Hi, here's the next one. Our dealers sell to small facade-cleaning firms, and those firms keep asking for a hose-fed cleaning quadcopter that comes with its own pump cart, so they can stop renting lifts. Plan on 150 sets a year. I'd like works cost near €7,000 a set, and any tooling has to pay back within two years.

It has to clean up to 40 m above the cart, stay up 15 minutes on a charge and carry up to 5.6 kg of filled hose. The pump is rated 10 L/min at 120 bar and runs from an ordinary 230 V, 16 A socket. At least 60 bar must be left at the nozzle at full height, and the nozzle has to sit 0.7 m or more ahead of the spinning rotors. Joints are M14 x 1.5 so customers' own lances fit. Water comes from a garden hose; if the tap stops I want 25 L in hand to finish and land. It should hold its place in front of a wall without constant correcting. All of it lives in spray and detergent. Someone will land on one skid at 3 g, and users do their own repairs with hand tools. Aircraft and cart must each go through an 800 mm door, and the aircraft gets made small without tools. The dry set stays under 100 kg.

We have a mixed workshop: lathes, mills, saws, a router, sheet metal, tube bending, welding and printers. Outside suppliers do castings, forgings, extrusions, plastic moulding, springs, rubber, circuit boards, plating and paint.

# The design

**1. What the wall, the hose and the door ask**

I estimate the aircraft at 18.3 kg. With 5.6 kg of hose and 0.8 kg of lance it flies at 24.7 kg, or 242 N: 61 N per rotor in hover. I size each rotor for 135 N at 4,800 rpm, but hold it to 4,250 rpm. Four then give 540 x (4,250 / 4,800)² = 423 N, so full thrust is 423 / 242 = 1.7 times the weight. A 3 g landing on one skid is 726 N; the centre of mass lies about 20 mm ahead of the gear's middle, so the front leg takes 726 x 78 / 116 = 488 N. The jet pushes back with about 20 N.

**2. Two hoses, because neither one reaches 40 m**

- An 8 mm bore hose weighs 0.16 kg/m full. Forty metres is 6.3 kg, over the limit.
- A 5 mm bore hose weighs 0.07 kg/m, but loses about 0.156 MPa/m at 10 L/min. Forty metres plus the lift leaves 12 - 6.2 - 0.4 = 5.4 MPa, under 60 bar.
- So 24 m of 8 mm hose winds on the reel, and 25 m of 5 mm hose leads on from it to the aircraft. Together they weigh 3.8 + 1.7 = 5.5 kg and leave about 12 - 3.9 - 0.4 - 0.4 = 7.3 MPa at 40 m.

**3. Arms that fold down, so that thrust shuts them**

Large slow rotors save battery: 770 mm over the tips, with axes 600 mm from the centre and 849 mm apart, which leaves 78 mm between discs. Open, the aircraft is 1.62 m wide, so fixed arms fail at the door.

- Each arm hinges 275 mm out and drops 80 degrees. Folded, the aircraft is about 700 mm square and the tip lamp clears the floor by about 12 mm.
- The 5 mm pin lies 26.5 mm below the tube's axis. Thrust gives 135 x 0.325 = 44 N m at the joint and presses the sockets' faces together with about 1 kN. With the pin on top, the latch would carry that. Here the latch only holds the arm up on the ground and in landings, and a thumb opens it once a hand has taken the arm's weight.
- The tubes are 30 x 1 mm in 7075-T6. At the root clamp they see 135 x 0.492 = 66 N m on 639 mm3, or 104 MPa.
- The blades fold too. A rigid propeller across a folded arm would make the aircraft about 1.16 m wide; along the arm it would meet the floor.

**4. Motors and blade pivots**

Hover draws an estimated 62 A at 51.8 V, or 803 W per motor. At 3,230 rpm that is at most 2.4 N m. The lance puts the centre of mass about 40 mm forward, so each front rotor lifts about 6 N more than average and takes up to 2.4 x 67 / 61 = 2.6 N m. A 16 mm stator, rated at 2.4 N m, would fall short of that; the 20 mm one carries 2.4 x 20 / 16 = 3.0 N m. All four motors have it, so that one spare fits every arm. It adds 0.5 kg in all, which the sums include. A direct-drive outrunner does this without gears, on two 6901 bearings.

Motor and hub are sized for 5 N m and 4,800 rpm. Soaked blades should stay free of flutter to about 5,100 rpm, only 6% above that, so the speed controllers cap the rotors at 5,100 / 1.2 = 4,250 rpm, for the fifth in hand usual in aircraft.

At 4,800 rpm each blade pulls an estimated 2.8 kN. The root has a 14 mm brass sleeve in a 26 x 13 mm eye, so 2 x 6 x 13 mm of nylon carries 18 MPa. The steel bush stands 2 mm deep in bored seats of hub and clamp, so the pull does not pass through the M5 bolt. Flutes core the thick root so that it moulds without a solid lump.

**5. Battery and water hang below the bay**

The 6.4 kg pack slides into a folded housing between the legs. On top of the body it would stand above the satellite antennas and block their view. Below, it comes out from behind without opening the sealed electronics.

- The hose plugs in exactly under the rotors' centre, so its changing weight does not pitch the aircraft.
- The lance is fixed and the pilot aims with the aircraft. This saves a tilt drive.
- The lance is an 8 x 1 mm stainless liner inside an 18 x 1 mm aluminium sleeve. The liner's hoop stress is 12 x 6 / 2 = 36 MPa. A single 18 x 1 mm stainless tube full of water weighs 0.62 kg/m; this pair weighs 0.35.
- Joined up, the nozzle stands about 0.83 m ahead of the discs.

**6. Legs that can be changed**

Legs are 18 x 1 mm tube, splayed 21 degrees. Below the brace, the front leg's 488 N at a 91 mm lever gives 44 N m on 215 mm3: 207 MPa. They are screwed and pinched, not bonded, so a bent one draws out downward once the skid is off.

**7. A dry bay in a wet machine**

Two 3 mm plates clamp the arms, and a wall with gaskets and O-rings shuts the bay between them. Leads leave through rubber seals, the battery's through a sealed terminal, and a membrane lets the bay breathe. The two rod antennas' threaded bulkheads and the screws through the bottom plate and the nose have no gasket of their own and must prove tight in the spray test. Power and signal leads run inside the arms, with loose turns to feed the fold. Two satellite antennas, a compass and a forward radar serve position-keeping.

**8. The cart**

- **Pump:** 10 L/min at 12 MPa is 2.0 kW of water and about 2.35 kW at the shaft. At 2,800 rpm that needs 8.0 N m; the motor gives 8.5, and draws about 13.5 A.
- **Reel:** even the full 55 N of hose on the second layer, 91 mm out, needs only 5 N m, or 42 N at the 120 mm crank.
- **Tank:** 6 mm HDPE, about 4 kg. A 1.5 mm steel one would weigh about 8 kg and could rust.
- **Frame:** 25 x 1.5 mm square tube on a 3 mm deck, with braked castors.
- **Deck:** the tank weighs about 345 N filled to its float and 376 N brim-full. As these weights are estimates, the deck must carry at least 376 x 1.1 = 414 N; it is rated for 420 N. Even with all of that midway between two bearers, 288 mm apart, the 300 mm strip between the windows sees 30 N m on 450 mm3, or 67 MPa. The first deck gets a proof load of 1.25 x 420 = 525 N.

**9. Making 150 sets**

- Moulds go only where I expect them to pay back: blades (1,200 a year), the top cover, which draws straight off a two-part tool, and the tank.
- The body wall has arm collars in four directions, which would need side cores. It is printed in PA12, as are the brace tees.
- Motor saddle and cap share one extrusion.
- Plates, panels and crank are laser cut; fold sockets, hubs and clamps are milled; motor parts and lance ends are turned.
- The cart is welded and powder coated. Sheet too large to tumble has its edges chamfered or brushed.
- Bought: pump, motors' wound parts, speed controllers, flight electronics, battery, bearings, hoses, swivel, castors, switchgear and screws.

**10. Order of assembly and service**

1. Fit anchor, lance stub, battery housing and landing gear to the battery shelf.
2. Add the bottom plate with its seals, then wall and distribution board.
3. Build each arm complete with motor and blades; push it through the wall.
4. Plug in the arms' leads while the bay is open, then add the top plate with the flight controller, connect that, and fit the cover.
5. Before or alongside the aircraft, weld and coat the cart; add castors, pump, cabinet, tank and reel; plumb and test.

A speed controller comes out with its motor in place. The battery door has two captive screws.

**11. Check against the brief**

- **40 m height:** met; 49 m of hose.
- **5.6 kg of hose:** thrust is 1.7 times the weight, or 106 / 67 = 1.6 times with the front rotors at their cap, for about ten seconds, on the estimated mass; the front motors' heat in a long hover is to be tested.
- **15 minutes:** 80% of 22 Ah at 62 A gives 17.0 minutes; to be tested.
- **10 L/min at 120 bar, 230 V, 16 A:** the ratings allow it, at 13.5 A, or 15 A if the mains sag to 207 V. The motor's 6% in hand rests on an estimated pump efficiency, so its current and heat at full pressure, and its start on a 16 A breaker, are to be tested.
- **60 bar at the nozzle:** about 73 bar before fittings; to be tested.
- **Nozzle 0.7 m ahead:** met, 0.83 m.
- **M14 x 1.5:** met for the thread; the seal in customers' own lances is to be tested.
- **25 L reserve:** about 28 L lie between the float's level and the outlet. The 3 L in hand is only about 32 mm of level, so how far it sinks while the pump draws must be measured.
- **Holding position; spray:** to be tested.
- **3 g on one skid:** the front leg sees 207 MPa and the skid about 177 MPa (414 N x 71 mm on 166 mm3), both far below the alloy's yield of about 500 MPa; the joints are to be tested. The skid fittings clear the floor by only 2.6 mm, so they will touch once the foam gives. Thicker foam must prevent that before release; its squeeze at 3 g is to be worked out.
- **Repair with hand tools:** met for legs, arms and blades; a skid is replaced with its bonded fittings.
- **800 mm door:** met; aircraft about 700 mm, cart about 680 mm with its loose detergent tube.
- **Made small without tools:** met for arms and blades; missed for the lance, whose joints need two spanners and a hexagon key. The 15 N m that the spanners give now keeps the joints shut only to 2.5 g; 3 g needs 15 x 3 / 2.5 = 18 N m. Both halves of each joint must get a hand lever long enough to give that, and a catch to hold the pair; whether they stay shut in a hard landing is to be worked out.
- **Garden hose:** met for the coupling, which the tank's inlet carries; whether the float valve passes the pump's 10 L/min is to be tested.
- **Under 100 kg:** met on an estimate of 88.5 kg.
- **€7,000 and tooling payback:** not costed, so both stay open; parts, labour and moulds must be priced before any tool is ordered. Few moulds, the shared extrusion and bought pump parts serve them.

Weak spots I don't accept untested:


- The 5,100 rpm to which soaked blades should stay free of flutter is an estimate. This must be tested first; if flutter sets in sooner, the speed cap comes down with it.
- The front motors hover at up to 2.6 of their rated 3.0 N m, so their heat must be tested.
Trade-off I accept: the spray angle is fixed by the tip.

**12. Not yet fit to fly above a pavement**

The hand levers and catches for the lance's joints and the thicker foam on the skids are not in the model that follows; they hold up its release because the brief asks for what they give. The tests of blade flutter and of the front motors' heat, and the deck's proof load, hold it up for safety.

design.py (build123d, millimetres) builds the pieces and their assembly, and ends with product, the parts list, where each made piece names the folder of its shop programs. Its other words: bodies: what moves as one, the first standing still; joins: how the copies of a body hold; joints: a tree, each at 0 in the pose drawn; stops: copies that meet at the end of a range; springs: their two ends; cables: drawn only; order: each copy with the way it comes from, and how far; show: about six seconds of the product at work; beside: lies by the product; carries: the load of its use; yearly: how many are made in a year; spec: the ratings, loads, sizes and flows of such a product; drives: what moves each axis; tools: tool points with their payload; balances: it walks, flies, swims or balances. Part 1 of 5:

FILE: design.py
"""Hose-fed cleaning quadcopter with its pump cart, lances and flying hose."""
import math
from functools import cache

from build123d import *


# ---------------------------------------------------------------- aircraft: skeleton
ROTOR_R, ARM_Z = 600, 409  # centre to motor axis; tube axis above the floor
ARMS = {"front left": 225, "front right": 315, "rear right": 45, "rear left": 135}
ROTOR_POSE = (100, 42, 98, 82)
BLADE_POSE = ((1, -11), (2, 3), (14, 16), (6, -1))
HANDS = (1, -1, 1, -1)  # 1 turns anticlockwise from above
CLIMB = 800
TUBE_D, TUBE_WALL, TUBE_ROOT, TUBE_TIP = 30, 1, 50, 630
SLIP, LEAD_IN = 0.1, 0.4  # play of a bonded or bolted tube in its socket; chamfer on tube ends and on the mouths of bores
CLOCK_D, CLOCK_L = 3, 4  # spring pins through one wall of the arm tubes, which set each rotor upright and stop the tubes lengthwise
ARM_LEADS, SEAL_RING = {"plus": (4.5, 60), "minus": (4.5, 120), "signal": (2.4, -40), "lamp": (2.4, -5)}, 8.5  # diameter and angle of each lead in the seal of an arm's root

# centre frame
BODY = (116, 144, 136.5)  # octagon: half width, half length, centre to the faces that the arms leave
PLATE, CLAMP_H, CLAMP_T, CLAMP_W, CLAMP_GAP = 3, 19, 8, 47, 0.3
CLAMP_R, CLAMP_BOLT = (60, 104), 19
FLOOR_Z, ROOF_Z = ARM_Z - CLAMP_H - PLATE, ARM_Z + CLAMP_H  # undersides of the two plates
WALL, COLLAR_D, COLLAR_R = 2, 37, 143
COLLAR_CORD, COLLAR_GROOVE, COLLAR_SEAL_R = 2.5, (33.9, 3.3), 140  # O-rings round the arms: cord, groove's diameter and width, place
WALL_LIP, WALL_LEDGE, WALL_GASKET = 1.3, 5.3, (1.5, 5)  # rebates for the wall's two gaskets, from its outside
POSTS = [(s * x, y) for x, y in ((41, -117), (41, 130), (106, 65)) for s in (-1, 1)]
COVER_LIP, COVER_PLAY, LID_Z, CROWN_Z, CROWN_BLEND, FOOT_BLEND = 3.5, 0.4, 437, 464, 6, 3
HUMP_FOOT = [(49, -141), (115, -76), (100, 56), (51, 142)]
HUMP_TOP = [(44, -105), (60, -93), (54, 63), (30, 118)]
GASKET_T, GASKET_W, GASKET_SQUEEZE = 3, 4, 1  # closed-cell EPDM foam
WINDOW_D, LEAD_HOLE_D, COAX_WAY = 76, 30, 6  # cable ways through the plates, each wide enough for its lead's plug
COAX_HOLE, RADAR_HOLE, COMPASS_HOLE, THIN_LEAD, VENT_HOLE, VENT_THREAD = (76, -20), (8, -128), (32, 4), 3, (0, 126), (12, 1.5, 8)
BOARD, BOARD_R, BOARD_T, BOARD_HOLE, BOARD_LIFT = 92, 4, 2, 38, 8  # distribution board
SIGNAL_AT, SERVICE_AT, POWER_R, POWER_PITCH, POWER_HOLE = (32, 12), (39, -18), 24, 7.2, 4.5  # its sockets toward each arm
FEED_Y, FEED_POST_D, FEED_THREAD, FEED_FLAT = 7.5, 11, (32, 1.5, 7), 15  # the battery's terminal in the floor: its posts under the board, its thread, and the flat that clocks it
FEED_HOOD, FEED_SEAL_T, FEED_REACH, FEED_WASHER = (42, 13), (1.5, 1.2), 30, (5.3, 11, 1.2)  # its hood under the floor; its gasket, free and squeezed; where its leads leave; the posts' washers
LEAD_RISE, LEAD_CLIP, CLIP_SEAT, FLOOR_CLIP_AT, WALL_CLIP_AT = 7.5, (10, 32, 13), 8.5, (68, 7), (58, 47)  # the clips hold the leads this far off the floor and the battery housing (y, z)
TRAY, TRAY_T, DAMPER_H = (56, 98), 1.5, 8  # flight controller's tray
DAMPERS = [(x, y) for x in (-22, 22) for y in (-42, 42)]
CONTROLLER, MODULE, MODULE_Y = (44, 76, 15), (56, 40, 16), 92

# antennas and radar
GEAR_Y = -20  # middle of the landing gear and the antenna masts
MAST_X, MAST_D, MAST_L, DOME_D, DOME_Z = 153, 10, 82, 82, 464
BRACKET_W, BRACKET_ROOT, BRACKET_SCREWS = 40, 86, [(x, y) for x in (94, 106) for y in (-11, 11)]
FOOT_D, FOOT_T, FOOT_PCD = 32, 3, 23
PUCK_R, PUCK_D, PUCK_Z, PUCK_MAST_D, PUCK_CLAMP_T, PUCK_PINCH = 153, 56, 484, 6, 12, -22.5
ROD_AT = (44, 401)  # y, z of the rod antennas in the side walls
RADAR, RADAR_T, RADOME_H, RADAR_TILT, RADAR_PITCH, RADAR_CASE_SCREW, RADAR_AT = 76, 10, 12, 12, 66, (31, 23), (-190, 383)
RADAR_SHEET, RADAR_BEND, RADAR_TOP, RADAR_TAB, RADAR_NECK = 2, 2, 423, 24, 46
NOSE_SCREWS, NOSE_PAD = [(x, 406) for x in (-14, 14)], (56, 6)  # the wall is thickened behind the bracket

# fold
FOLD_R, FOLD_RANGE, PIN_Z, PIN_D, KNUCKLE_R = 275, 80, -26.5, 5, 6
SLEEVE_D, WAY_D, TUBE_STOP, INNER_L, OUTER_L = 36, 26, 13, 59, 50
KEEL_W, TONGUE_W, TONGUE_L, TONGUE_R, TONGUE_LEAD, SIDE_PLAY, BLEND_R, CUTTER_R = 17, 8, 11, 2.1, 0.8, 0.1, 6.5, 1.6
PINCH_Z, PINCH_IN, SLIT, SLIT_D, SLIT_Z, SLIT_L = -20.5, 9, 1, 40, -31, 12
PIN_TIGHT, STOP_DROP = 0.02, 6  # the pins' holes are reamed undersize; the fork's back reaches below the knuckle
CLOCK_XS, WAY_CHAMFER = (-27, 25), 1  # under the inner socket and on top of the outer one; the edges over which the leads slide
CATCH, CATCH_D, LUG_L, LATCH_PIVOT, LATCH_RANGE = (-5, 24), 4, 14, (64, 23), 7
RIB_END, RIB_Z, RIB_TOP = 82, 15.5, 19
LATCH_Z, LATCH_T, PAD_X, PAD_W, PAD_R, SHANK_W, TAIL_R = 29.5, 4, (-15, 18), 24, 6, 15, 3
LATCH_FOOT, FOOT_PLAY = (32, 40), 0.1  # once the arm is folded the foot rests on the outer socket, so that the hook's ramp meets the catch pin
SPRING_X, SPRING_Z, SPRING_D, SPRING_WIRE, SPRING_FREE = 77.5, 17, 5, 0.8, 16.5  # 21 N, or 4 N at the hook

# drive; heights from the tube axis, x from the motor axis
SADDLE_X, SADDLE_Z, SADDLE_W, EAR_W, EAR_T = (-149, 30), 19, 36, 50, 4
CAP_L, MOTOR_BOLT, SADDLE_BOLT, SCALLOP_D, SCALLOP_DEPTH = 54, 20, 21, 12, 3
SADDLE_CLOCK_X, SPIGOT_D, SPIGOT_H = -100, 28, 1.5  # the saddle's pin, and the motor's pilot in it
ESC_X, ESC_TOP, ESC_TAB, ESC_TAB_T, ESC_WALL, ESC_CHAMFER = (-139, -55), 43, 8, 3, 2, 3
ESC_SCREWS = [(x, y) for x in (ESC_X[0] - 4, ESC_X[1] + 4) for y in (-12.5, 12.5)]  # the outer pair stands clear of the motor's rim
ESC_BOARD_X, ESC_W, ESC_EARS, GAP_PAD = (-112, -69), 28, [(-116, y) for y in (-12.5, 12.5)], (1.5, 1.2)  # the speed controller, its screws, and the pad on it: free, and squeezed
PHASE_PLUG, PHASE_PLUG_IN, PHASE_PLUG_OUT = (18, 7.5), 7, 10
FIN_PITCH, FIN_GAP, FIN_DEPTH, FIN_START, FINS, LAMP_FLUTES = 4, 2, 2, -110, 7, 12
LEAD_X, LEAD_D, PHASE_WAY, PHASE_D, PHASE_PITCH, PHASE_WINDOW, PHASE_CORNER = -128, 14, (15, 7), 4.5, 4.8, (-39, -18.5), 3.5
MOTOR_D, NECK_D, DISH_Z, RIM_Z, BELL_TOP, BOSS_Z, BOSS_D = 92, 68, 27, 38, 65, 71, 34
SHAFT_D, BEARING_D, BEARING_W, BEARING_RING, BEARING_Z = 12, 24, 6, 15.8, (26, 52)  # 6901
POST_D, POST_TOP, STATOR_D, STATOR_Z, MAGNET_D, CEILING_Z = 32, 59, 81, (39.5, 59.5), (82, 88), 63.5
VENTS, VENT_Z, VENT_H, VENT_CUTTER, VENT_DEPTH = 12, 60.5, 2, 20, 4
BASE_VENT_R, BASE_VENT_D, DISH_T = 25, 12, 2.5
PIVOT_R, EYE_D, HUB_Z, HUB_WEB, ROOT_D, ROOT_T, WASHER_T, BUSH_D, TOP_PLATE_T = 30, 22, 80, 75, 26, 13, 1, 10, 3
BUSH_SEAT, BUSH_PLAY, CLAMP_BOSS_D, CLAMP_BOSS_H = 2, 0.02, 16, 1  # each end of a pivot's bush stands this deep in a bored seat, in the hub and under the clamp's boss
BLADE_SLEEVE_D, BLADE_SLEEVE_BORE = 14, BUSH_D + 0.1  # knurled and moulded into the root, which it saves from the bush's pressure
SHANK_L, CAMBER_X = 14, (30, 80)  # the shank keeps the eye's full section this far; where the camber sets in, and where it is full
BLADE_RISE, RISE_X = 3, 130  # the blade climbs this much above its eye by that station, so that its own pull takes the thrust's moment off root and pivot
FLUTE_W, FLUTE_R, FLUTE_DRAFT = 2.6, 1, 1  # flutes core the root from below, and leave five ribs along the pull
ROOT_FLUTES = [((5.5, 8.3, 3), (90, 10.5, 3.7)), ((11, 2.8, 3), (90, 3.5, 1)), ((11, -2.8, 2.8), (90, -4.5, -2)), ((5.5, -8.3, 2.3), (75, -12, -5.5))]  # both ends of each flute's roof, which runs out through the underside
HUB_SCREWS, PILOT_D = [(x, y) for x in (-11, 11) for y in (-6, 6)], 15
DISC_GAP, DISC_T, DISC_D, DISC_BITE, BUSH_HEAD_D, BUSH_HEAD_T = 0.9, 0.5, (10.2, 20), 0.1, 12, 2.5  # the disc spring that clamps each blade's root, under the bush's head
BLADE_Z = HUB_Z + WASHER_T + ROOT_T / 2
BLADE_SWING = (-142.3, 150)  # a blade swings back, and ahead, until it meets the eye of the other
BLADE_STOW = 86
# distance from the pivot, leading edge, trailing edge, pitch angle, thickness, thickness of the edges
BLADE_ROWS = [(SHANK_L, ROOT_D / 2, ROOT_D / 2, 0, ROOT_T, ROOT_T), (30, 13.5, 16.5, 7, 11.5, 5), (45, 15.5, 22, 15, 8.8, 2), (60, 18, 27, 19, 6.6, 1),
              (80, 20, 32.5, 20, 5.4, 1), (100, 21, 35, 19, 5, 1), (130, 20.5, 32, 16, 4.8, 1), (170, 19, 27, 13, 4.4, 1), (220, 17, 22, 10, 3.8, 1),
              (270, 15, 17.5, 8.5, 3.1, 1), (315, 13, 14, 7.5, 2.3, 1), (342, 10.5, 10, 7, 1.7, 1), (355, 6.5, 5.5, 7, 1.3, 1)]

# landing gear and battery
SKID_X, SKID_D, SKID_L, FOAM_D, FOAM_L, LEG_D, LEG_SPLAY, LEG_SPAN = 236, 16, 420, 36, 138, 18, 21, 116
LEG_YS = (GEAR_Y - LEG_SPAN / 2, GEAR_Y + LEG_SPAN / 2)
SKID_Z = FOAM_D / 2
LEG_RUN = (FLOOR_Z - SKID_Z) / math.cos(math.radians(LEG_SPLAY))  # skid axis to the bottom plate
TEE_D, TEE_Z, LEG_FOOT, LEG_HEAD, SOCKET_DEPTH, SOCKET_HEAD_D, SOCKET_PCD = 24, (-13, 42), 12, 20, 30, 28, 15
LEG_L = LEG_RUN - LEG_FOOT - LEG_HEAD
BRACE_Z, CROSS_D, CROSS_STOP, RAIL_D, RAIL_RISE, RAIL_STOP = 256, 16, 15, 12, 14, 11
BRACE_LUG, BRACE_SLIT = (17, 8, 11), 1.5  # pinch screw from the leg's axis and up the leg, width over the lugs
leg_x = lambda z: SKID_X - (z - SKID_Z) * math.tan(math.radians(LEG_SPLAY))
CROSS_L, RAIL_L = 2 * (leg_x(BRACE_Z) - CROSS_STOP), LEG_SPAN - 2 * RAIL_STOP
SHELF_Z, SHELF, SEAT_X, SEAT_T, SEAT_BOLT = 267, (222, 230), 93, 10, 11.5
CASE, CASE_FRONT, CASE_REAR, CASE_CHAMFER = (164, 102), -127, 95, 9  # battery housing: width and height
CASE_FOOT, CASE_TAB, CASE_TAB_Z, FACET_L = 18, 16, (10, 92), 12
VENT_SLOTS, VENT_SLOT = [(x + 7 * (row % 2), 14 + 12 * row) for row in range(7) for x in range(-56, 51, 21)], (17, 3.5, -33)  # length, width, slant
PACK, PACK_Y, DOOR_T, SLIDE_T, DOOR_PAD = (159, 217, 98), -17, 2, 1, (140, 12, 5)
PLUG_AT, PLUG_SIZE, PLUG_IN, PLUG_OUT, POLE_X, LEAD_6AWG = (38, 68), (34, 14), 14, 22, 9, 8.5  # battery plug
PACK_HANDLE, PACK_HANDLE_Z, PACK_HANDLE_BAR = (104, 38, 12), 36, 10  # width, reach and height of the pack's handle
DOOR_SCREWS, FERRULE_D, CLIP_POST_L = [(x, 52) for x in (-91, 91)], 5.6, 6
DOOR_LAP, TRIM_Z, TRIM_DEPTH, TRIM_T = 4, (20, 80), 3.5, 1.2  # the door reaches past its tabs, and has a trim on the edge that the battery's leads pass

# lance
LANCE_D, LANCE_WALL, LINER_D, BORE_D, LANCE_Z = 18, 1, 8, 6, 236
JOINT_D, JOINT_PITCH = 14, 1.5  # M14 x 1.5 pressure washer joint
MALE_L, MALE_THREAD, PORT_DEPTH, FEMALE_L, SPIGOT_L, LINER_IN, COLLAR_T = 13.5, 10, 15.1, 18, 18, 14, 6
NOSE_D, NOSE_PLAY = 12, 0.05  # a male joint's nose, and its play in the O-ring's bored seat
RELIEF_D, RELIEF_AT, RELIEF_W = 14.3, 9, 3.2  # the tap's relief before that seat begins where the male's full thread ends
MALE_FLATS, FEMALE_FLATS = (14, 0, 5), (16, 1, 8)  # across flats, from, to: two spanners draw each joint to 15 N m, which keeps its shoulder shut at 2.5 g
LOCK_AT, LOCK_GROOVE, LOCK_L = 11.2, (11.2, 2.4), 3  # a set screw in the female end, this far from the shoulder, bears in a groove (diameter, width) of the male's nose
UNDERCUT_D, UNDERCUT_W = 13.1, round(PORT_DEPTH - MALE_L, 1)  # keeps the O-ring in a lance's female end, and ends level with the nose's face
SLEEVES = {"stub": 188, "short": 398, "long": 823}
ANCHOR, ANCHOR_Y, HANGER_Y, HANGER_T, HANGER_BOLT, HANGER_PINCH, HANGER_LUG = (30, 40, 59), -6, -118, 10, 9, -14, 7
SEAT_THREAD, HANGER_THREAD, SOCKET_THREAD, CROSSING = 7.5, 8.5, 8.5, 4  # depths of blind threads, and how far a passage is drilled past the one it meets
ANCHOR_SCREWS = [(x, y) for x in (-9, 9) for y in (-13, 13)]
SHORT_AT, LONG_AT, NOZZLE_AT = (112.5, -652.5, 59.8), (178, -750, 59.5), (48, -627, 61.7)  # x, y, heading on the floor
NOZZLE_D, NOZZLE_L, NOZZLE_AF, NOZZLE_HEX, NOZZLE_FLUTES = 26, 82, 19, (9, 28), 6
NOZZLE_TILT, NOZZLE_RISE = 3.1, 10.5  # it lies on its hexagon and its shroud
NOZZLE_STEM, TIP_THREAD, NOZZLE_JET = (14, 92), (9.7, 0.907, 8), 1.4  # the stem ends in an R1/8 port for the fan tip, which passes 10 L/min at the 77 bar that the hoses leave
COIL_AT, COIL_R, FLY_HOSE_D = (-162, -497), (72, 133), 8

# ---------------------------------------------------------------- cart
CART_AT, CART_TURN = (1007, 0), -6.2
DECK_W, DECK_Y, DECK_R, DECK_Z, DECK_T, RIM_H, RIM_T, WELD_GAP = 480, (-415, 440), 50, 135, 3, 25, 3, 0.2
DECK_WINDOW = ((150, 220), (100, 300))
EDGE_BREAK = 0.3  # on the cut edges of sheet that is too large to tumble
CASTOR_YS, WHEEL_D, TRAIL, CASTOR_PAD_W, PAD_Y, PAD_T, STEM_D = (-345, 375), 100, 32, 60, (-45, 59), 12, 10
CASTORS, CASTOR_POSE = [(x, y) for x in (-175, 175) for y in CASTOR_YS], (0, 0, -90, 0)
CRUSH_D, CRUSH_HOLE = 12, 12.1  # sleeves where bolts pass through the tubes, welded in and dressed flush
BOX, BOX_WALL, TRESTLE_X = 25, 1.5, 212
BEARER_GAP = 1.5  # the bearers are welded under the deck, and end this far short of its bent rim
BEARER_YS = (CASTOR_YS[0] - PAD_Y[0] + BOX / 2, -170, 30, CASTOR_YS[1] + PAD_Y[0] - BOX / 2)  # under the deck; the outer two take the castor pads' moments
REEL_Y, REEL_Z, BLOCK_H, BLOCK_BOLT = -138, 638, 27, 40  # KP004 pillow blocks
TOP_HALF, SLOPE, SLOPE_L = 62, 40, 163
TOP_Z = REEL_Z - BLOCK_H - BOX / 2
KNEE_Y, KNEE_Z = TOP_HALF + SLOPE_L * math.sin(math.radians(SLOPE)), TOP_Z - SLOPE_L * math.cos(math.radians(SLOPE))
POST_L, SILL_L = KNEE_Z - DECK_Z - BOX, 2 * KNEE_Y + BOX
FLANGE_X, FLANGE_D, FLANGE_T, HOOP_W, HOOP_T, SPOKES, SPOKE_W, SPOKE_R = 178, 372, 2, 15, 3, 6, 30, (66, 162)
DRUM_VENTS, DRUM_VENT_R, DRUM_VENT_D = 3, 34, 10
DRUM_D, DRUM_WALL, HOSE_D, RISER_X = 150, 2, 12.5, 164
CLIP_R, CLIP_REACH, CLIP_T, CLIP_SPOKE = 102, 16, 1.5, 60  # the clip that takes the hose's pull: on this spoke of the right flange
AXLE_D, JOURNAL_D, AXLE_X, SHOULDER_X, STUB_D, STUB_FLATS, WATER_D = 25, 20, (-240, 222), 198, 16, 12, 8
CRANK_R, CRANK_T, CRANK_W, GRIP_D, GRIP_L = 120, 8, 30, 20, 80
SHOULDER, SHOULDER_HEAD, SHOULDER_THREAD, GRIP_PLAY = (10, 70), (16, 7), 13, 0.5  # shoulder screw ISO 7379, 10 x 70
GUIDE_D, GUIDE_Z, BRAKE_AT = 22, 450, 100  # the brake screw stands this far down the left front slope
HANDLE_D, HANDLE_W, HANDLE_UPRIGHT, HANDLE_SLANT, HANDLE_R, HANDLE_Y, HANDLE_LEAN, HANDLE_BAR = 22, 382, 203, 346, 66, 422, 16, 140
TANK, TANK_Y, TANK_R, TANK_WALL, TANK_PLAY, SEAL_T = (444, 226, 385), 294, 12, 6, 6, (2, 1.6)  # the port washers: free, and squeezed
NECK_AT, TANK_NECK_D, NECK_H, MOUTH_D, CAP_D = (121, -16), 130, 30, 100, 148
FILL_TURN, FILL_REACH, FILL_Z = -7, 72, 44
PORTS, PORT_D, STOP_L = {"drain": (-34, 55), "outlet": (-80, 38)}, 21, 90  # y, z on the tank's left wall; G1/2
PORT_BOSS, PORT_FLANGE = (28, 15), (42, 3)  # diameter and length of the spin-welded bosses, and of their flanges
SUCTION_D, PRESSURE_D, NIPPLE_L, END_L, END_LAP = (18, 12), (13, 8), 10, 34, 16  # hoses outside and inside; their nipples and swaged ends
CAB_X, CAB_FRONT, CAB_BACK, CAB_TOP, CAB_SKIRT, SHEET, BEND_R = (-124, 231), -425, -320, 421, DECK_Z - RIM_H, 1.5, 1.5  # the skirt ends level with the deck's rim, above the castors' pedals
CAB_SIDE, CAB_FLANGE, CAB_FLANGE_X, CAB_EAR, CAB_EAR_Z = 93, 22, (-105, 190), 30, (195, 400)
CAB_SCREW_XS, CAB_SCREW_Y, CAB_SCREW_ZS = (-15, 122), -403, (210, 385)
BUTTON_X, BUTTON_ZS, BUTTON_D = 121, (305, 260), 22  # 22 mm panel buttons
PANEL_AT, FASCIA, FASCIA_T, KEY_PITCH = (-32, 305), [(34, -55), (59, 12), (30, 55)], 2, 13  # the pump's control panel: x, z of its middle; half of its outline
PANEL_CASE, PANEL_STUDS = (66, (-45, 25), 20), [(-44, 8), (44, 8)]
TIE_MOUNT_AT = (103, -309)
INLET_AT, GLAND_AT, STARTER_AT, STARTER_HOLES = (-376, 168), (-352, 372), (-20, 325), [(x, z) for x in (-60, 60) for z in (-45, 45)]
CAB_WAYS = [(120, 190, 32), (85, 366, 16.5), (122, 384, 6)]  # hose and cable ways in the back wall
STUD_D, DECK_STUD, FRONT_STUD, HOOD_STUD = 4, (110, -400), (200, 340), (170, -240)  # flush clinch studs for the earth leads
EARTH_X, EARTH_ZS = 170, {"supply": 370, "hood": 335, "front": 300, "deck": 265}  # in the cabinet's back wall each earth lead has a stud of its own
EARTH_PATCH, EARTH_WASHER, LUG_T, LUG_REACH, LUG_BARREL_Z = 16, (4.3, 8, 0.5), 0.8, 14, 2.3  # bare metal round each stud; its toothed washer and ring lug
HOOD_W, HOOD_BACK, HOOD_SCREW_XS = 380, 55, (-120, 120)
PUMP_Y, PUMP_Z, PUMP_MOTOR_D, MOUNT_H = -170, 245, 150, 20
MOUNTS = [(x, PUMP_Y + y) for x in (-150, -30) for y in (-85, 85)]
PUMP_FACE, PUMP_BOLTS = 20, [(y, z) for y in (-45, 45) for z in (-45, 45)]

PITCH = {3: 0.5, 4: 0.7, 5: 0.8, 6: 1, 8: 1.25, 10: 1.5, 12: 1.75}
CLEAR = {3: 3.4, 4: 4.5, 5: 5.5, 6: 6.6, 8: 9}
SUNK_D = 6.8  # countersink for ISO 10642 M3
CLINCH = {3: (4.2, 6.3, 1.5), 4: (5.4, 7.9, 2)}  # self-clinching nuts: hole, head, height
BASE, CUT, KEEP = (Align.CENTER, Align.CENTER, Align.MIN), Mode.SUBTRACT, Mode.INTERSECT
sin, cos, tan = (lambda a, f=f: f(math.radians(a)) for f in (math.sin, math.cos, math.tan))


# ---------------------------------------------------------------- features
def rod(d, a, b, mode=Mode.ADD):
    """A cylinder from point a to point b."""
    way = Vector(b) - Vector(a)
    with Locations(Plane(a, z_dir=way)):
        Cylinder(d / 2, way.length, align=BASE, mode=mode)


def hole(d, a, b):
    rod(d, a, b, CUT)


def lead_in(d, mouth, way, size=LEAD_IN):
    """The chamfer at the mouth of a hole that runs along way."""
    with Locations(Plane(mouth, z_dir=way)):
        Cone(d / 2 + size, d / 2, size, align=BASE, mode=CUT)


def seat(d, mouth, end, lead=LEAD_IN):
    """A hole with a lead-in."""
    hole(d, mouth, end)
    lead_in(d, mouth, Vector(end) - Vector(mouth), lead)


def holes(d, spots, z0, z1):
    with Locations(*[(x, y, min(z0, z1)) for x, y in spots]):
        Cylinder(d / 2, abs(z1 - z0), align=BASE, mode=CUT)


def tapped(d, mouth, way, depth):
    """A blind thread with its tap drill two pitches deeper."""
    mouth, way = Vector(mouth), Vector(way)
    hole(d, mouth, mouth + way * depth)
    hole(d - PITCH[d], mouth, mouth + way * (depth + 2 * PITCH[d]))


def block(x, y, z, r=0, mode=Mode.ADD):
    """A box between ranges (a single number is a centred width), its upright corners rounded by r."""
    (x0, x1), (y0, y1), (z0, z1) = (v if isinstance(v, tuple) else (-v / 2, v / 2) for v in (x, y, z))
    extrude(outline([(x0, y0, r), (x1, y0, r), (x1, y1, r), (x0, y1, r)], Plane.XY.offset(z0)), z1 - z0, mode=mode)


def outline(corners, plane=Plane.XY):
    """A sketch through corners (u, v) or (u, v, radius)."""
    with BuildSketch(plane) as s:
        Polygon(*[c[:2] for c in corners], align=None)
        for u, v, r in (c for c in corners if len(c) > 2 and c[2]):
            fillet(s.vertices().sort_by_distance((u, v, 0))[0], r)
    return s.sketch


def spin(profile, axis=Axis.Z, mode=Mode.ADD):
    """Revolves a profile of (radius, position along the axis)."""
    plane = Plane.XZ if axis.direction.Z else Plane((0, 0, 0), x_dir=(0, 0, 1), z_dir=(0, 1, 0))
    revolve(outline(profile, plane), axis, mode=mode)


def hexagon(af, a, b, mode=Mode.ADD):
    way, r = Vector(b) - Vector(a), af / 2 / cos(30)
    extrude(outline([(r * cos(t), r * sin(t)) for t in range(0, 360, 60)], Plane(a, z_dir=way)), way.length, mode=mode)


def both(half):
    """Corners of the +u half, completed by their mirror images."""
    return half + [(-c[0], *c[1:]) for c in half[::-1]]


def ring(r, count, start=0):
    return [(r * cos(start + 360 * k / count), r * sin(start + 360 * k / count)) for k in range(count)]


def turned(x, y, angle):
    return x * cos(angle) - y * sin(angle), x * sin(angle) + y * cos(angle)


def revolved(profile, axis=Axis.Z):
    with BuildPart() as p:
        spin(profile, axis)
    return p.part


def tube(d, wall, length, cross=(), lead=0):
    """Round tube along z, with cross holes (diameter, z) along y and chamfered ends."""
    with BuildPart() as p:
        Cylinder(d / 2, length, align=BASE)
        if lead:
            chamfer(p.edges().filter_by(GeomType.CIRCLE), lead)
        Cylinder(d / 2 - wall, length, align=BASE, mode=CUT)
        for size, z in cross:
            hole(size, (0, -d, z), (0, d, z))
    return p.part


def folded(path, plane, span):
    """A strip of sheet along an outer path of right angles; the metal lies to its left."""
    inner, outer = [], []
    for k, (u, v) in enumerate(path):
        ways = [(Vector(b) - Vector(a)).normalized() for a, b in (path[max(k - 1, 0):max(k - 1, 0) + 2], path[min(k, len(path) - 2):][:2])]
        turn = ways[0].cross(ways[1]).Z
        left = Vector(-ways[0].Y, ways[0].X) + Vector(-ways[1].Y, ways[1].X) * abs(turn)
        outer.append((u, v, abs(turn) * (BEND_R + SHEET * (turn > 0))))
        inner.append((u + left.X * SHEET, v + left.Y * SHEET, abs(turn) * (BEND_R + SHEET * (turn < 0))))
    extrude(outline(outer + inner[::-1], plane.offset(span[0])), span[1] - span[0])


# ---------------------------------------------------------------- standard parts
@cache
def screw(kind, d, length):
    """ISO 4762 cap, ISO 7380 button, ISO 10642 countersunk or ISO 4017 hexagon screw."""
    r, tip = d / 2, 0.12 * d
    head_r, h = {"cap": {3: (2.75, 3), 4: (3.5, 4), 5: (4.25, 5), 6: (5, 6), 8: (6.5, 8)}, "button": {3: (2.85, 1.65), 4: (3.8, 2.2), 5: (4.75, 2.75), 8: (7, 4.4)},
                 "sunk": {3: (3.35, 1.86)}, "hex": {6: (5, 4), 8: (6.5, 5.3)}}[kind][d]
    head = {"cap": [(r, 0), (head_r, 0), (head_r, 0.9 * h), (0.9 * head_r, h), (0, h)], "sunk": [(r, -h), (head_r, 0), (0, 0)], "hex": [(r, 0), (0, 0)],
            "button": [(r, 0), (head_r, 0), (head_r, 0.15 * h), (0.88 * head_r, 0.45 * h), (0.45 * head_r, h), (0, h)]}[kind]
    with BuildPart() as p:
        spin([(0, -length), (r - tip, -length), (r, tip - length), *head])
        if kind == "hex":
            hexagon(2 * head_r, (0, 0, 0), (0, 0, h))
        else:
            top = 0 if kind == "sunk" else h
            hexagon(0.8 * d if kind == "cap" else 0.62 * d, (0, 0, top - 0.55 * h), (0, 0, top), CUT)
    return p.part


@cache
def nut(d, af, height, collar=0):
    with BuildPart() as p:
        hexagon(af, (0, 0, 0), (0, 0, height))
        if collar:
            rod(0.92 * af, (0, 0, height), (0, 0, collar))
        holes(d, [(0, 0)], 0, height + collar)
    return p.part


def lock_nut(d):
    """ISO 10511."""
    return nut(d, *{3: (5.5, 2.4, 4), 4: (7, 3.2, 5), 5: (8, 4.7, 6.2), 6: (10, 5.2, 7), 8: (13, 6.8, 9.2)}[d])


def dowel(d, length):
    """ISO 8734."""
    return revolved([(0, 0), (0.4 * d, 0), (d / 2, 0.1 * d), (d / 2, length - 0.1 * d), (0.4 * d, length), (0, length)])


def washer(bore, outside, thickness):
    return tube(outside, (outside - bore) / 2, thickness)


def clinch_nut(d):
    shank, head, height = CLINCH[d]
    return revolved([(d / 2, -0.9), (shank / 2, -0.9), (shank / 2, 0), (head / 2, 0), (head / 2, height), (d / 2, height)])


def clinch_stud():
    return revolved([(0, 0), (STUD_D / 2, 0), (STUD_D / 2, 9.5), (STUD_D / 2 - 0.5, 10), (0, 10)])


def make_earth_lug():
    """Its lead leaves toward +x."""
    bore, outside, _ = EARTH_WASHER
    with BuildPart() as p:
        rod(outside, (0, 0, 0), (0, 0, LUG_T))
        block((0, LUG_REACH - 6), 4, (0, LUG_T))
        rod(4.4, (LUG_REACH - 8, 0, LUG_BARREL_Z), (LUG_REACH, 0, LUG_BARREL_Z))
        hole(3, (LUG_REACH - 6, 0, LUG_BARREL_Z), (LUG_REACH, 0, LUG_BARREL_Z))
        holes(bore, [(0, 0)], 0, LUG_T)
    return p.part


def o_ring(bore, cord):
    with BuildPart() as p:
        Torus((bore + cord) / 2, cord / 2)
    return p.part


def make_clock_pin():
    """ISO 8752, as it springs against its hole."""
    return tube(CLOCK_D + 0.04, 0.6, CLOCK_L)


def lead_seal(d, length, squeeze, flange, leads):
    """A rubber plug for a hole of diameter d, slit to take its leads (diameter, x, y); its flange lies on z = 0."""
    r = d / 2
    with BuildPart() as p:
        spin([(0, -length), (r - 0.3, -length), (r + squeeze, 1 - length), (r + squeeze, 0), (r + flange, 0), (r + flange, 2), (0, 2)])
        for size, x, y in leads:
            hole(size, (x, y, -length - size), (x, y, size + 2))
    return p.part


# ---------------------------------------------------------------- centre frame
def octagon(grow=0, z=0):
    w, l, d = (v + grow for v in BODY)
    cut, r = d / cos(45), max(8 + grow, 2)
    return outline(both([(cut - l, -l, r), (w, w - cut, r), (w, cut - w, r), (cut - l, l, r)]), Plane.XY.offset(z))


CLAMP_BOLTS = [turned(r, y, a) for a in ARMS.values() for r in CLAMP_R for y in (-CLAMP_BOLT, CLAMP_BOLT)]
BOARD_POSTS = ring(BOARD_HOLE / cos(45), 4)
SOCKET_SCREWS = [(s * (leg_x(FLOOR_Z) + x), y + v) for s in (1, -1) for y in LEG_YS for x, v in ring(SOCKET_PCD / 2, 3)]
MAST_SCREWS = [(s * x, GEAR_Y + y) for s in (1, -1) for x, y in BRACKET_SCREWS]
SEAL_HOLES = [(s * COAX_HOLE[0], COAX_HOLE[1]) for s in (1, -1)] + [RADAR_HOLE]
TOP_WAYS = [(0, -MODULE_Y), (0, MODULE_Y)]


def feed_section(play):
    with BuildSketch() as s:
        Circle(FEED_THREAD[0] / 2 + play)
        with Locations((-FEED_FLAT - play, 0)):
            Rectangle(FEED_THREAD[0], FEED_THREAD[0], align=(Align.MAX, Align.CENTER), mode=CUT)
    return s.sketch


def make_bottom_plate():
    with BuildPart() as p:
        extrude(octagon(), PLATE)
        holes(CLEAR[3], POSTS + BOARD_POSTS + MAST_SCREWS + CLAMP_BOLTS + [FLOOR_CLIP_AT], 0, PLATE)
        holes(CLEAR[4], SOCKET_SCREWS, 0, PLATE)
        holes(LEAD_D, SEAL_HOLES, 0, PLATE)
        holes(VENT_THREAD[0] + 0.3, [VENT_HOLE], 0, PLATE)
        extrude(feed_section(0.15), PLATE, mode=CUT)
    return p.part


def make_top_plate():
    with BuildPart() as p:
        extrude(octagon(), PLATE)
        holes(CLEAR[3], CLAMP_BOLTS + POSTS + DAMPERS, 0, PLATE)
        holes(WINDOW_D, [(0, 0)], 0, PLATE)
        holes(LEAD_HOLE_D, TOP_WAYS, 0, PLATE)
    return p.part


def clamp_half(bolt_d):
    with BuildSketch(Plane.YZ) as s:
        add(outline(both([(CLAMP_W / 2, -CLAMP_H, 0.5), (CLAMP_W / 2, -CLAMP_GAP, 0.5)])))
        Circle(TUBE_D / 2, mode=CUT)
    extrude(s.sketch, CLAMP_T / 2, both=True)
    holes(bolt_d, [(0, -CLAMP_BOLT), (0, CLAMP_BOLT)], -CLAMP_H, 0)


def make_root_clamp():
    """The upper half, which takes the tube's pin."""
    with BuildPart() as p:
        clamp_half(CLEAR[3])
        holes(CLOCK_D, [(0, 0)], -CLAMP_H, 0)
    return p.part


def make_lower_clamp():
    """Tapped through: short screws fix it to the bottom plate, and long ones from above draw the top plate and the upper half down on the tube."""
    with BuildPart() as p:
        clamp_half(3)
    return p.part


COMPASS_WAY = Plane((*turned(BODY[2], COMPASS_HOLE[0], ARMS["front left"]), COMPASS_HOLE[1]), z_dir=(*turned(1, 0, ARMS["front left"]), 0))


def make_body_wall():
    """Shuts the bay between the plates, with a gasket on each and an O-ring round each arm; its origin is on the arms' plane."""
    rebate = GASKET_T - GASKET_SQUEEZE
    along = lambda r, a: (*turned(r, 0, a), 0)
    with BuildPart() as p:
        extrude(octagon(0, -CLAMP_H), 2 * CLAMP_H)
        for a in ARMS.values():
            rod(COLLAR_D, along(BODY[2] - 1, a), along(COLLAR_R, a))
        for x in (-42, -35, -28, 28, 35, 42):  # ribs beside the radar bracket
            block((x - 1.5, x + 1.5), (-BODY[1] - 1.5, -BODY[1] + 1), (-CLAMP_H, CLAMP_H - 5))
        extrude(octagon(-WALL), CLAMP_H - rebate - WALL, both=True, mode=CUT)
        extrude(octagon(-WALL_LEDGE), CLAMP_H, both=True, mode=CUT)
        block(NOSE_PAD[0], (1 - BODY[1], NOSE_PAD[1] - BODY[1]), 2 * CLAMP_H)
        for z in (-CLAMP_H, CLAMP_H - rebate):
            extrude(octagon(-WALL_LIP, z), rebate, mode=CUT)
        for a in ARMS.values():
            seat(TUBE_D + 0.6, along(COLLAR_R, a), along(0, a))
            hole(COLLAR_GROOVE[0], *[along(COLLAR_SEAL_R + s * COLLAR_GROOVE[1] / 2, a) for s in (-1, 1)])
        hole(6.5, (-BODY[0] - 1, ROD_AT[0], ROD_AT[1] - ARM_Z), (BODY[0] + 1, ROD_AT[0], ROD_AT[1] - ARM_Z))  # SMA bulkheads
        for x, z in NOSE_SCREWS:
            hole(CLEAR[3], (x, -BODY[1] - 1, z - ARM_Z), (x, NOSE_PAD[1] - BODY[1], z - ARM_Z))
        hole(LEAD_D, COMPASS_WAY.origin, COMPASS_WAY.offset(-WALL).origin)
    return p.part


def make_wall_gasket():
    with BuildPart() as p:
        extrude(octagon(-WALL_GASKET[0]), GASKET_T)
        extrude(octagon(-WALL_GASKET[1]), GASKET_T, mode=CUT)
    return p.part


def make_vent_plug():
    """A membrane lets the shut bay and its barometer breathe."""
    with BuildPart() as p:
        rod(VENT_THREAD[0], (0, 0, -VENT_THREAD[2]), (0, 0, 0))
        hexagon(16, (0, 0, 0), (0, 0, 5))
        holes(7, [(0, 0)], -VENT_THREAD[2], 3.5)
        hole(1.5, (0, -10, 2.5), (0, 10, 2.5))
    return p.part


@cache
def hump(inset):
    """The faceted, arched hood of the cover."""
    shrink = lambda half: [(x - inset * 1.5, y - math.copysign(inset * 1.5, y) * (abs(y) > 70), 9 - inset) for x, y in half]
    with BuildPart() as p:
        loft([outline(both(shrink(HUMP_FOOT)), Plane.XY.offset(LID_Z - 1 - inset)), outline(both(shrink(HUMP_TOP)), Plane.XY.offset(CROWN_Z + 2 - inset))], ruled=True)
        with BuildSketch(Plane.YZ):
            with BuildLine():
                arch = ThreePointArc((-150, LID_Z - inset), (0, CROWN_Z - inset), (150, LID_Z + 1 - inset))
                Polyline(arch @ 1, (150, ROOF_Z), (-150, ROOF_Z), arch @ 0)
            make_face()
        extrude(amount=130, both=True, mode=KEEP)
        crown = p.faces().filter_by(GeomType.CYLINDER).sort_by(SortBy.AREA)[-1]
        fillet(crown.edges(), CROWN_BLEND - inset)
    return p.part


COVER_FOOT, BOSS_FLOOR, COUNTERBORE_D = ROOF_Z + PLATE - COVER_LIP, ROOF_Z + PLATE + 2.5, 6.6
COVER_SEAL = (3, 6.4, 1)  # bore, outside and thickness of the bonded seal under each screw's head


@cache
def cover_skin(inset):
    with BuildPart() as p:
        extrude(octagon(COVER_PLAY + WALL - inset, COVER_FOOT), LID_Z - inset - COVER_FOOT, taper=1.5)
        chamfer(p.edges().group_by(Axis.Z)[-1], 2.5 - 0.6 * inset)
        add(hump(inset))
        brim = p.faces().filter_by(Plane.XY).sort_by(Axis.Z)[-1]
        fillet(brim.inner_wires()[0].edges(), FOOT_BLEND + inset)  # the hood runs into the brim with an even wall
    return p.part


def make_top_cover():
    seat = ROOF_Z + PLATE + GASKET_T - GASKET_SQUEEZE
    with BuildPart() as inside:
        add(cover_skin(WALL))
        with Locations(*[(x, y, ROOF_Z + PLATE) for x, y in POSTS]):  # screw bosses
            Cone(4.6, 5.1, 30, align=BASE, mode=CUT)
    with BuildPart() as rib:  # presses on the gasket
        extrude(octagon(-1.8, seat), LID_Z - 1 - seat, taper=-1.5)
        extrude(octagon(-3, seat), LID_Z - 1 - seat, taper=1.5, mode=CUT)
    with BuildPart() as p:
        add(cover_skin(0))
        add(inside.part, mode=CUT)
        add(rib.part)
        with Locations(*[(x, y, BOSS_FLOOR) for x, y in POSTS]):
            Cone(COUNTERBORE_D / 2, COUNTERBORE_D / 2 + 0.4, 30, align=BASE, mode=CUT)
        holes(CLEAR[3], POSTS, ROOF_Z, LID_Z)
    return p.part


def make_gasket():
    with BuildPart() as p:
        extrude(octagon(-0.5), GASKET_T)
        extrude(octagon(-0.5 - GASKET_W), GASKET_T, mode=CUT)
    return p.part


BOARD_HOLES = [(x, y) for x in (-BOARD_HOLE, BOARD_HOLE) for y in (-BOARD_HOLE, BOARD_HOLE)]
FEEDS = [turned(0, s * FEED_Y, -45) for s in (1, -1)]  # screwed down on the posts of the battery's terminal


def make_distribution_board():
    with BuildPart() as p:
        block(BOARD, BOARD, (0, BOARD_T), BOARD_R)
        holes(3.2, BOARD_HOLES, 0, BOARD_T)
        holes(CLEAR[5], FEEDS, 0, BOARD_T)
        holes(POWER_HOLE, [turned(POWER_R, s * POWER_PITCH / 2, a) for a in range(0, 360, 90) for s in (-1, 1)], 0, BOARD_T)
    return p.part


FEED_POSTS, FEED_TOP = [(0, s * FEED_Y) for s in (1, -1)], PLATE + BOARD_LIFT


def make_feed_terminal():
    """The battery's leads are crimped into its sealed hood. It stays in the floor when the board comes out."""
    d, depth = FEED_HOOD
    with BuildPart() as p:
        rod(d, (0, 0, -depth), (0, 0, -FEED_SEAL_T[1]))
        block((0, FEED_REACH), LEAD_CLIP[1], (-depth, -FEED_SEAL_T[1]), 2)
        extrude(feed_section(0).moved(Pos(0, 0, -FEED_SEAL_T[1])), FEED_SEAL_T[1] + FEED_THREAD[2])
        for x, y in FEED_POSTS:
            rod(FEED_POST_D, (x, y, FEED_THREAD[2]), (x, y, FEED_TOP))
        holes(5, FEED_POSTS, 0, FEED_TOP)
        for y in (-POLE_X, POLE_X):
            hole(LEAD_6AWG, (0, y, -LEAD_RISE), (FEED_REACH, y, -LEAD_RISE))
    return p.part

def make_lead_clip():
    """Grips both battery leads, which run along x; it stands on z = 0."""
    length, width, height = LEAD_CLIP
    with BuildPart() as p:
        block(length, width, (0, height), 2)
        for y in (-POLE_X, POLE_X):
            hole(LEAD_6AWG, (-length, y, LEAD_RISE), (length, y, LEAD_RISE))
        holes(CLEAR[3], [(0, 0)], 0, height)
        holes(CLINCH[3][0] + 0.3, [(0, 0)], 0, CLIP_POST_L - 1)
        holes(6.2, [(0, 0)], CLIP_SEAT, height)
    return p.part


XT60_STEP = 8  # height of the socket's foot, of its nose and of the plug's back


def xt60_section(grow, z):
    """Two bevelled corners key it."""
    w, l = 3 + grow, 6.8 + grow
    return outline(both([(w - 2, -l), (w, 2 - l), (w, l)]), Plane.XY.offset(z))


def make_motor_socket():
    with BuildPart() as p:
        extrude(xt60_section(1, 0), XT60_STEP)
        extrude(xt60_section(0.02, XT60_STEP), XT60_STEP)
        for y in (-POWER_PITCH / 2, POWER_PITCH / 2):
            rod(POWER_HOLE - 0.2, (0, y, 0), (0, y, -BOARD_T - 1))
    return p.part


def make_motor_plug():
    """Its leads leave toward +x."""
    with BuildPart() as p:
        extrude(xt60_section(1, XT60_STEP), 2 * XT60_STEP)
        block((0, 7), 14, (2 * XT60_STEP, 3 * XT60_STEP), 1)
        extrude(xt60_section(0, XT60_STEP), XT60_STEP, mode=CUT)
    return p.part


def make_controller_tray():
    with BuildPart() as p:
        block(*TRAY, (0, TRAY_T), 6)
        holes(CLEAR[3], DAMPERS, 0, TRAY_T)
    return p.part


def make_damper():
    return revolved([(0, -8), (1.5, -8), (1.5, 0), (4, 0), (4, DAMPER_H), (1.5, DAMPER_H), (1.5, DAMPER_H + 6), (0, DAMPER_H + 6)])


def make_module(size):
    """A cased electronic unit with a row of sockets in each end."""
    w, l, h = size
    with BuildPart() as p:
        block(w, l, (0, h), 3)
        chamfer(p.edges().group_by(Axis.Z)[-1], 1.5)
        for x in (-13, 0, 13):
            for y in (-l / 2, l / 2):
                block((x - 5, x + 5), (y - 3, y + 3), (h / 2 - 2.5, h / 2 + 2.5), mode=CUT)
    return p.part


# ---------------------------------------------------------------- antennas and radar
FOOT_SCREWS = ring(FOOT_PCD / 2, 4, 45)
FOOT_PROFILE = [(COAX_WAY / 2, 0), (FOOT_D / 2, 0), (FOOT_D / 2, FOOT_T), (7, FOOT_T), (7, 13), (6.5, 13.5), ((MAST_D + SLIP) / 2, 13.5), ((MAST_D + SLIP) / 2, 2), (COAX_WAY / 2, 2)]


def make_mast_bracket():
    r = BRACKET_W / 2
    with BuildPart() as p:
        block((BRACKET_ROOT, MAST_X), BRACKET_W, (0, PLATE))
        fillet(p.edges().filter_by(Axis.Z).group_by(Axis.X)[0], 3)
        rod(2 * r, (MAST_X, 0, 0), (MAST_X, 0, PLATE))
        holes(3, BRACKET_SCREWS + [(MAST_X + x, y) for x, y in FOOT_SCREWS], 0, PLATE)
        holes(COAX_WAY, [(MAST_X, 0)], 0, PLATE)
    return p.part


def make_mast_foot():
    with BuildPart() as p:
        spin(FOOT_PROFILE)
        lead_in(MAST_D + SLIP, (0, 0, FOOT_PROFILE[5][1]), (0, 0, -1))
        holes(CLEAR[3], FOOT_SCREWS, 0, FOOT_T)
    return p.part


def make_mast():
    return tube(MAST_D, 1, MAST_L)


def make_dome_antenna():
    r = DOME_D / 2
    with BuildPart() as p:
        with BuildSketch(Plane.XZ):
            with BuildLine():
                Polyline((r, 15), (r, 12), (r - 4, 9), (10, 4), (9, 0), (0, 0), (0, 30))
                Spline((0, 30), (r * 0.65, 26), (r, 15), tangents=((1, 0), (0.3, -1)))
            make_face()
        revolve(axis=Axis.Z)
        holes(MAST_D + SLIP, [(0, 0)], 0, FLOOR_Z + 2 + MAST_L - DOME_Z)
    return p.part


PUCK_SOCKET, PUCK_SLIT, PUCK_LUG = (19, 30), 2.5, 6.5  # floor and mouth of the mast's hole, above the tube axis; half width of the lugs


def make_puck_clamp():
    with BuildPart() as p:
        with BuildSketch(Plane.YZ) as s:
            Circle(SLEEVE_D / 2)
            add(outline(both([(PUCK_LUG, PUCK_PINCH - 4, 1.5), (PUCK_LUG, PUCK_SOCKET[1], 1.5)])))
            fillet([v for v in s.vertices() if abs(math.hypot(v.X, v.Y) - SLEEVE_D / 2) < 0.01 and abs(abs(v.X) - PUCK_LUG) < 0.01], 3.5)
            Circle(TUBE_D / 2, mode=CUT)
            add(outline(both([(PUCK_SLIT / 2, -30), (PUCK_SLIT / 2, -10)])), mode=CUT)
        extrude(amount=PUCK_CLAMP_T / 2, both=True)
        holes(PUCK_MAST_D + SLIP, [(0, 0)], *PUCK_SOCKET)
        hole(CLEAR[3], (0, -7, PUCK_PINCH), (0, 0, PUCK_PINCH))
        hole(3, (0, 0, PUCK_PINCH), (0, 7, PUCK_PINCH))
    return p.part


PUCK_MAST_L = PUCK_Z + 8 - ARM_Z - PUCK_SOCKET[0]


def make_puck_mast():
    return tube(PUCK_MAST_D, 1, PUCK_MAST_L)


def make_compass_puck():
    r = PUCK_D / 2
    return revolved([(0, 8), (3.05, 8), (3.05, 0), (7, 0), (8, 3), (r, 3, 2), (r, 16, 3), (r - 5, 16), (r - 5.5, 15.5), (r - 6, 16), (0, 16)])


def make_rod_antenna(way):
    """An SMA rod whose knuckle stands 22 from the wall; way: where it points."""
    knuckle = Vector(22, 0, 0)
    with BuildPart() as p:
        rod(6.35, (-8, 0, 0), (0, 0, 0))
        rod(10, (0, 0, 0), knuckle)
        with Locations(knuckle):
            Sphere(5.5)
        with Locations(Plane(knuckle, z_dir=way)):
            Cone(4.5, 3.2, 106, align=BASE)
    return p.part


RADAR_SCREWS = [(x, y) for x in (-RADAR_PITCH / 2, RADAR_PITCH / 2) for y in (-RADAR_PITCH / 2, RADAR_PITCH / 2)]
RADAR_PLANE = Plane((0, *RADAR_AT), x_dir=(1, 0, 0), z_dir=(0, -cos(RADAR_TILT), sin(RADAR_TILT)))  # the bracket's front face
RADAR_RISE = (RADAR_TOP - RADAR_AT[1]) / cos(RADAR_TILT)  # up that face to the bracket's top
RADAR_LEAD = (0, 0, 10)


def make_radar_bracket():
    t, r = RADAR_SHEET, RADAR_BEND
    face = lambda v, back=0: (RADAR_AT[0] + v * sin(RADAR_TILT) + back * cos(RADAR_TILT), RADAR_AT[1] + v * cos(RADAR_TILT) - back * sin(RADAR_TILT))
    with BuildPart() as p:
        extrude(outline([face(0), (*face(RADAR_RISE), r + t), (-BODY[1], RADAR_TOP, r + t), (-BODY[1], RADAR_TOP - RADAR_TAB), (-BODY[1] - t, RADAR_TOP - RADAR_TAB),
                         (-BODY[1] - t, RADAR_TOP - t, r), (*face(RADAR_RISE - t * tan(45 - RADAR_TILT / 2), t), r), face(0, t)], Plane.YZ), RADAR_NECK / 2, both=True)
        extrude(outline(both([(RADAR / 2, -RADAR / 2, 4), (RADAR / 2, RADAR / 2 - 1, 4)]), RADAR_PLANE), -t)
        for x, y, d in [(x, y, CLEAR[3]) for x, y in RADAR_SCREWS] + [RADAR_LEAD]:
            hole(d, RADAR_PLANE.from_local_coords((x, y, 0)), RADAR_PLANE.from_local_coords((x, y, -t)))
        for x, z in NOSE_SCREWS:
            hole(CLEAR[3], (x, -BODY[1], z), (x, -BODY[1] - t, z))
    return p.part


def make_radar():
    """A flange with four mounting ears and the screws of its case, and the radome."""
    u, v = RADAR_CASE_SCREW
    with BuildPart() as p:
        block(RADAR - 6, RADAR - 10, (0, RADAR_T), 4)
        for x, y in RADAR_SCREWS:
            rod(10, (x, y, 0), (x, y, RADAR_T))
        extrude(outline(both([(27, -28, 4), (27, 28, 4)]), Plane.XY.offset(RADAR_T)), RADOME_H, taper=8)
        for x, y in both([(u, -v), (u, v)]):
            rod(5.5, (x, y, RADAR_T), (x, y, RADAR_T + 1.5))
            hexagon(2, (x, y, RADAR_T), (x, y, RADAR_T + 1.5), CUT)
        holes(CLEAR[3], RADAR_SCREWS, 0, RADAR_T)
    return p.part


# ---------------------------------------------------------------- arms and folds; x runs outward from the joint's face
INNER_TUBE_L, OUTER_TUBE_L = FOLD_R - TUBE_STOP - TUBE_ROOT, TUBE_TIP - FOLD_R - TUBE_STOP
LEAD_HOLE_AT = ROTOR_R + LEAD_X - FOLD_R - TUBE_STOP
HINGE_WALL = KNUCKLE_R + 0.5  # pin to the back of the fork, which stops the fold
SLOT_W, SPRING_SEAT = TONGUE_W + SIDE_PLAY, SPRING_D + 0.8


# holes through one wall of each tube: diameter, distance from its inner end, 1 on top or -1 below
INNER_HOLES = [(CLOCK_D + SLIP, CLAMP_R[0] - TUBE_ROOT, 1), (CLOCK_D + SLIP, FOLD_R + CLOCK_XS[0] - TUBE_ROOT, -1)]
OUTER_HOLES = [(CLOCK_D + SLIP, CLOCK_XS[1] - TUBE_STOP, 1), (CLOCK_D + SLIP, LEAD_HOLE_AT - LEAD_X + SADDLE_CLOCK_X, 1), (LEAD_D, LEAD_HOLE_AT, 1)]


def arm_tube(length, drilled):
    with BuildPart() as p:
        add(tube(TUBE_D, TUBE_WALL, length, lead=LEAD_IN))
        for d, z, side in drilled:
            hole(d, (0, 0, z), (-side * TUBE_D, 0, z))
    return p.part


def make_inner_tube():
    return arm_tube(INNER_TUBE_L, INNER_HOLES)


def make_outer_tube():
    return arm_tube(OUTER_TUBE_L, OUTER_HOLES)


def make_tube_seal():
    """Keeps the water that enters the fold out of the bay; its skirt covers the root's pin from inside."""
    bore, length = TUBE_D - 2 * TUBE_WALL, 14
    with BuildPart() as p:
        add(lead_seal(bore, length, 0.8, TUBE_WALL, [(d, *turned(SEAL_RING, 0, -angle)) for d, angle in ARM_LEADS.values()]))
        holes(bore - 6, [(0, 0)], -length, -3)
    return p.part


def sleeve_section(x, top, keel=KEEL_W, blend=BLEND_R):
    """The round sleeve with its keel, and with a rib if top lies above it."""
    with BuildSketch(Plane.YZ.offset(x)) as s:
        Circle(SLEEVE_D / 2)
        add(outline(both([(keel / 2, -40), (keel / 2, top)])))
        fillet([v for v in s.vertices() if abs(math.hypot(v.X, v.Y) - SLEEVE_D / 2) < 0.01 and abs(abs(v.X) - keel / 2) < 0.01], blend)
    return s.sketch


def pinch(mouth, way):
    """Tube seat, clocking pin, slit and pinch screw of a socket whose mouth looks along way."""
    seat(TUBE_D + SLIP, (mouth, 0, 0), (way * TUBE_STOP, 0, 0))
    hole(WAY_D, (0, 0, 0), (mouth, 0, 0))
    lead_in(WAY_D, (0, 0, 0), (way, 0, 0), WAY_CHAMFER)
    hole(CLOCK_D, *[(CLOCK_XS[way > 0], 0, z) for z in (0, way * SLEEVE_D)])
    end, x = mouth - way * SLIT_L, mouth - way * PINCH_IN
    hole(SLIT_D, (end, -SLIT / 2, SLIT_Z), (end, SLIT / 2, SLIT_Z))
    block(tuple(sorted((end, mouth))), SLIT, (SLIT_Z, SLIT_Z + SLIT_D / 2), mode=CUT)
    hole(CLEAR[3], (x, -SLEEVE_D / 2, PINCH_Z), (x, 0, PINCH_Z))
    hole(3, (x, 0, PINCH_Z), (x, SLEEVE_D / 2, PINCH_Z))
    hole(6, (x, -SLEEVE_D / 2, PINCH_Z), (x, -KEEL_W / 2, PINCH_Z))


def inner_side():
    r, low = SLEEVE_D / 2, PIN_Z - KNUCKLE_R
    return [(-INNER_L, r + 1), (-INNER_L, -25, 3), (-INNER_L + 16, -25, 3), (-INNER_L + 23, -r, 4), (-22, -r, 4), (-10, low - STOP_DROP, 2), (-HINGE_WALL + 1, low - STOP_DROP, 2),
            (KNUCKLE_R, low + 2, KNUCKLE_R - 0.5), (KNUCKLE_R, PIN_Z + KNUCKLE_R, 3), (0, PIN_Z + KNUCKLE_R), (0, CATCH[1] + 5, 4.5), (-LUG_L, CATCH[1] + 5, 4.5), (-LUG_L, r + 1)]


def make_inner_socket():
    r = SLEEVE_D / 2
    with BuildPart() as p:
        extrude(sleeve_section(-INNER_L, 0), INNER_L - LUG_L)
        extrude(sleeve_section(-LUG_L, 40), LUG_L + KNUCKLE_R)
        extrude(outline(inner_side(), Plane.XZ), r + 1, both=True, mode=KEEP)
        extrude(outline(both([(SLOT_W / 2, -40), (SLOT_W / 2, -r, CUTTER_R)]), Plane.YZ.offset(-HINGE_WALL)), HINGE_WALL + KNUCKLE_R, mode=CUT)  # fork
        extrude(outline(both([(SLOT_W / 2, r + 0.5, CUTTER_R), (SLOT_W / 2, 40)]), Plane.YZ.offset(-LUG_L)), LUG_L, mode=CUT)  # room for the hook
        pinch(-INNER_L, -1)
        hole(PIN_D - PIN_TIGHT, (0, -r, PIN_Z), (0, r, PIN_Z))
        hole(CATCH_D - PIN_TIGHT, (CATCH[0], -r, CATCH[1]), (CATCH[0], r, CATCH[1]))
    return p.part


def outer_side():
    r, (x, z) = SLEEVE_D / 2, LATCH_PIVOT
    heel = lambda t: (t * sin(FOLD_RANGE) - HINGE_WALL * cos(FOLD_RANGE), PIN_Z - t * cos(FOLD_RANGE) - HINGE_WALL * sin(FOLD_RANGE))  # lies on the fork's back when folded
    return [(0, r), (0, PIN_Z + KNUCKLE_R), (-KNUCKLE_R, PIN_Z + KNUCKLE_R, 2), (-KNUCKLE_R, PIN_Z - KNUCKLE_R, KNUCKLE_R - 0.2), (0, PIN_Z - KNUCKLE_R), heel(2.5), (*heel(KNUCKLE_R + STOP_DROP + 3), 3),
            (22, -r, 4), (OUTER_L - 21, -r, 4), (OUTER_L - 16, -25, 3), (OUTER_L, -25, 3), (OUTER_L, RIB_Z), (RIB_END, RIB_Z), (RIB_END, RIB_TOP),
            (x + 10, RIB_TOP, 4), (x + 4.5, z + 4.5, 4), (x - 4.5, z + 4.5, 4), (x - 16, r, 4)]


def make_outer_socket():
    r, (x, z) = SLEEVE_D / 2, LATCH_PIVOT
    with BuildPart() as p:
        extrude(sleeve_section(TONGUE_L, 40), OUTER_L - TONGUE_L)
        extrude(sleeve_section(0, 40) - outline(both([(r, -41), (r, 0)]), Plane.YZ), TONGUE_L)
        extrude(sleeve_section(0, 0, TONGUE_W, TONGUE_R), TONGUE_L)  # tongue
        nose = [(-KNUCKLE_R, TONGUE_W / 2 - TONGUE_LEAD), (TONGUE_LEAD - KNUCKLE_R, TONGUE_W / 2), (0, TONGUE_W / 2)]
        extrude(outline([(u, -v) for u, v in nose] + nose[::-1], Plane.XY.offset(-40)), 40 - r)
        block((OUTER_L, RIB_END), KEEL_W, (RIB_Z, 40))  # rib that carries the latch
        extrude(outline(outer_side(), Plane.XZ), r + 1, both=True, mode=KEEP)
        block((0, RIB_END), SLOT_W, (RIB_TOP, 40), mode=CUT)
        pinch(OUTER_L, 1)
        hole(PIN_D + 0.05, (0, -r, PIN_Z), (0, r, PIN_Z))
        hole(CATCH_D - PIN_TIGHT, (x, -r, z), (x, r, z))
        holes(SPRING_SEAT, [(SPRING_X, 0)], SPRING_Z, RIB_TOP + 1)
    return p.part
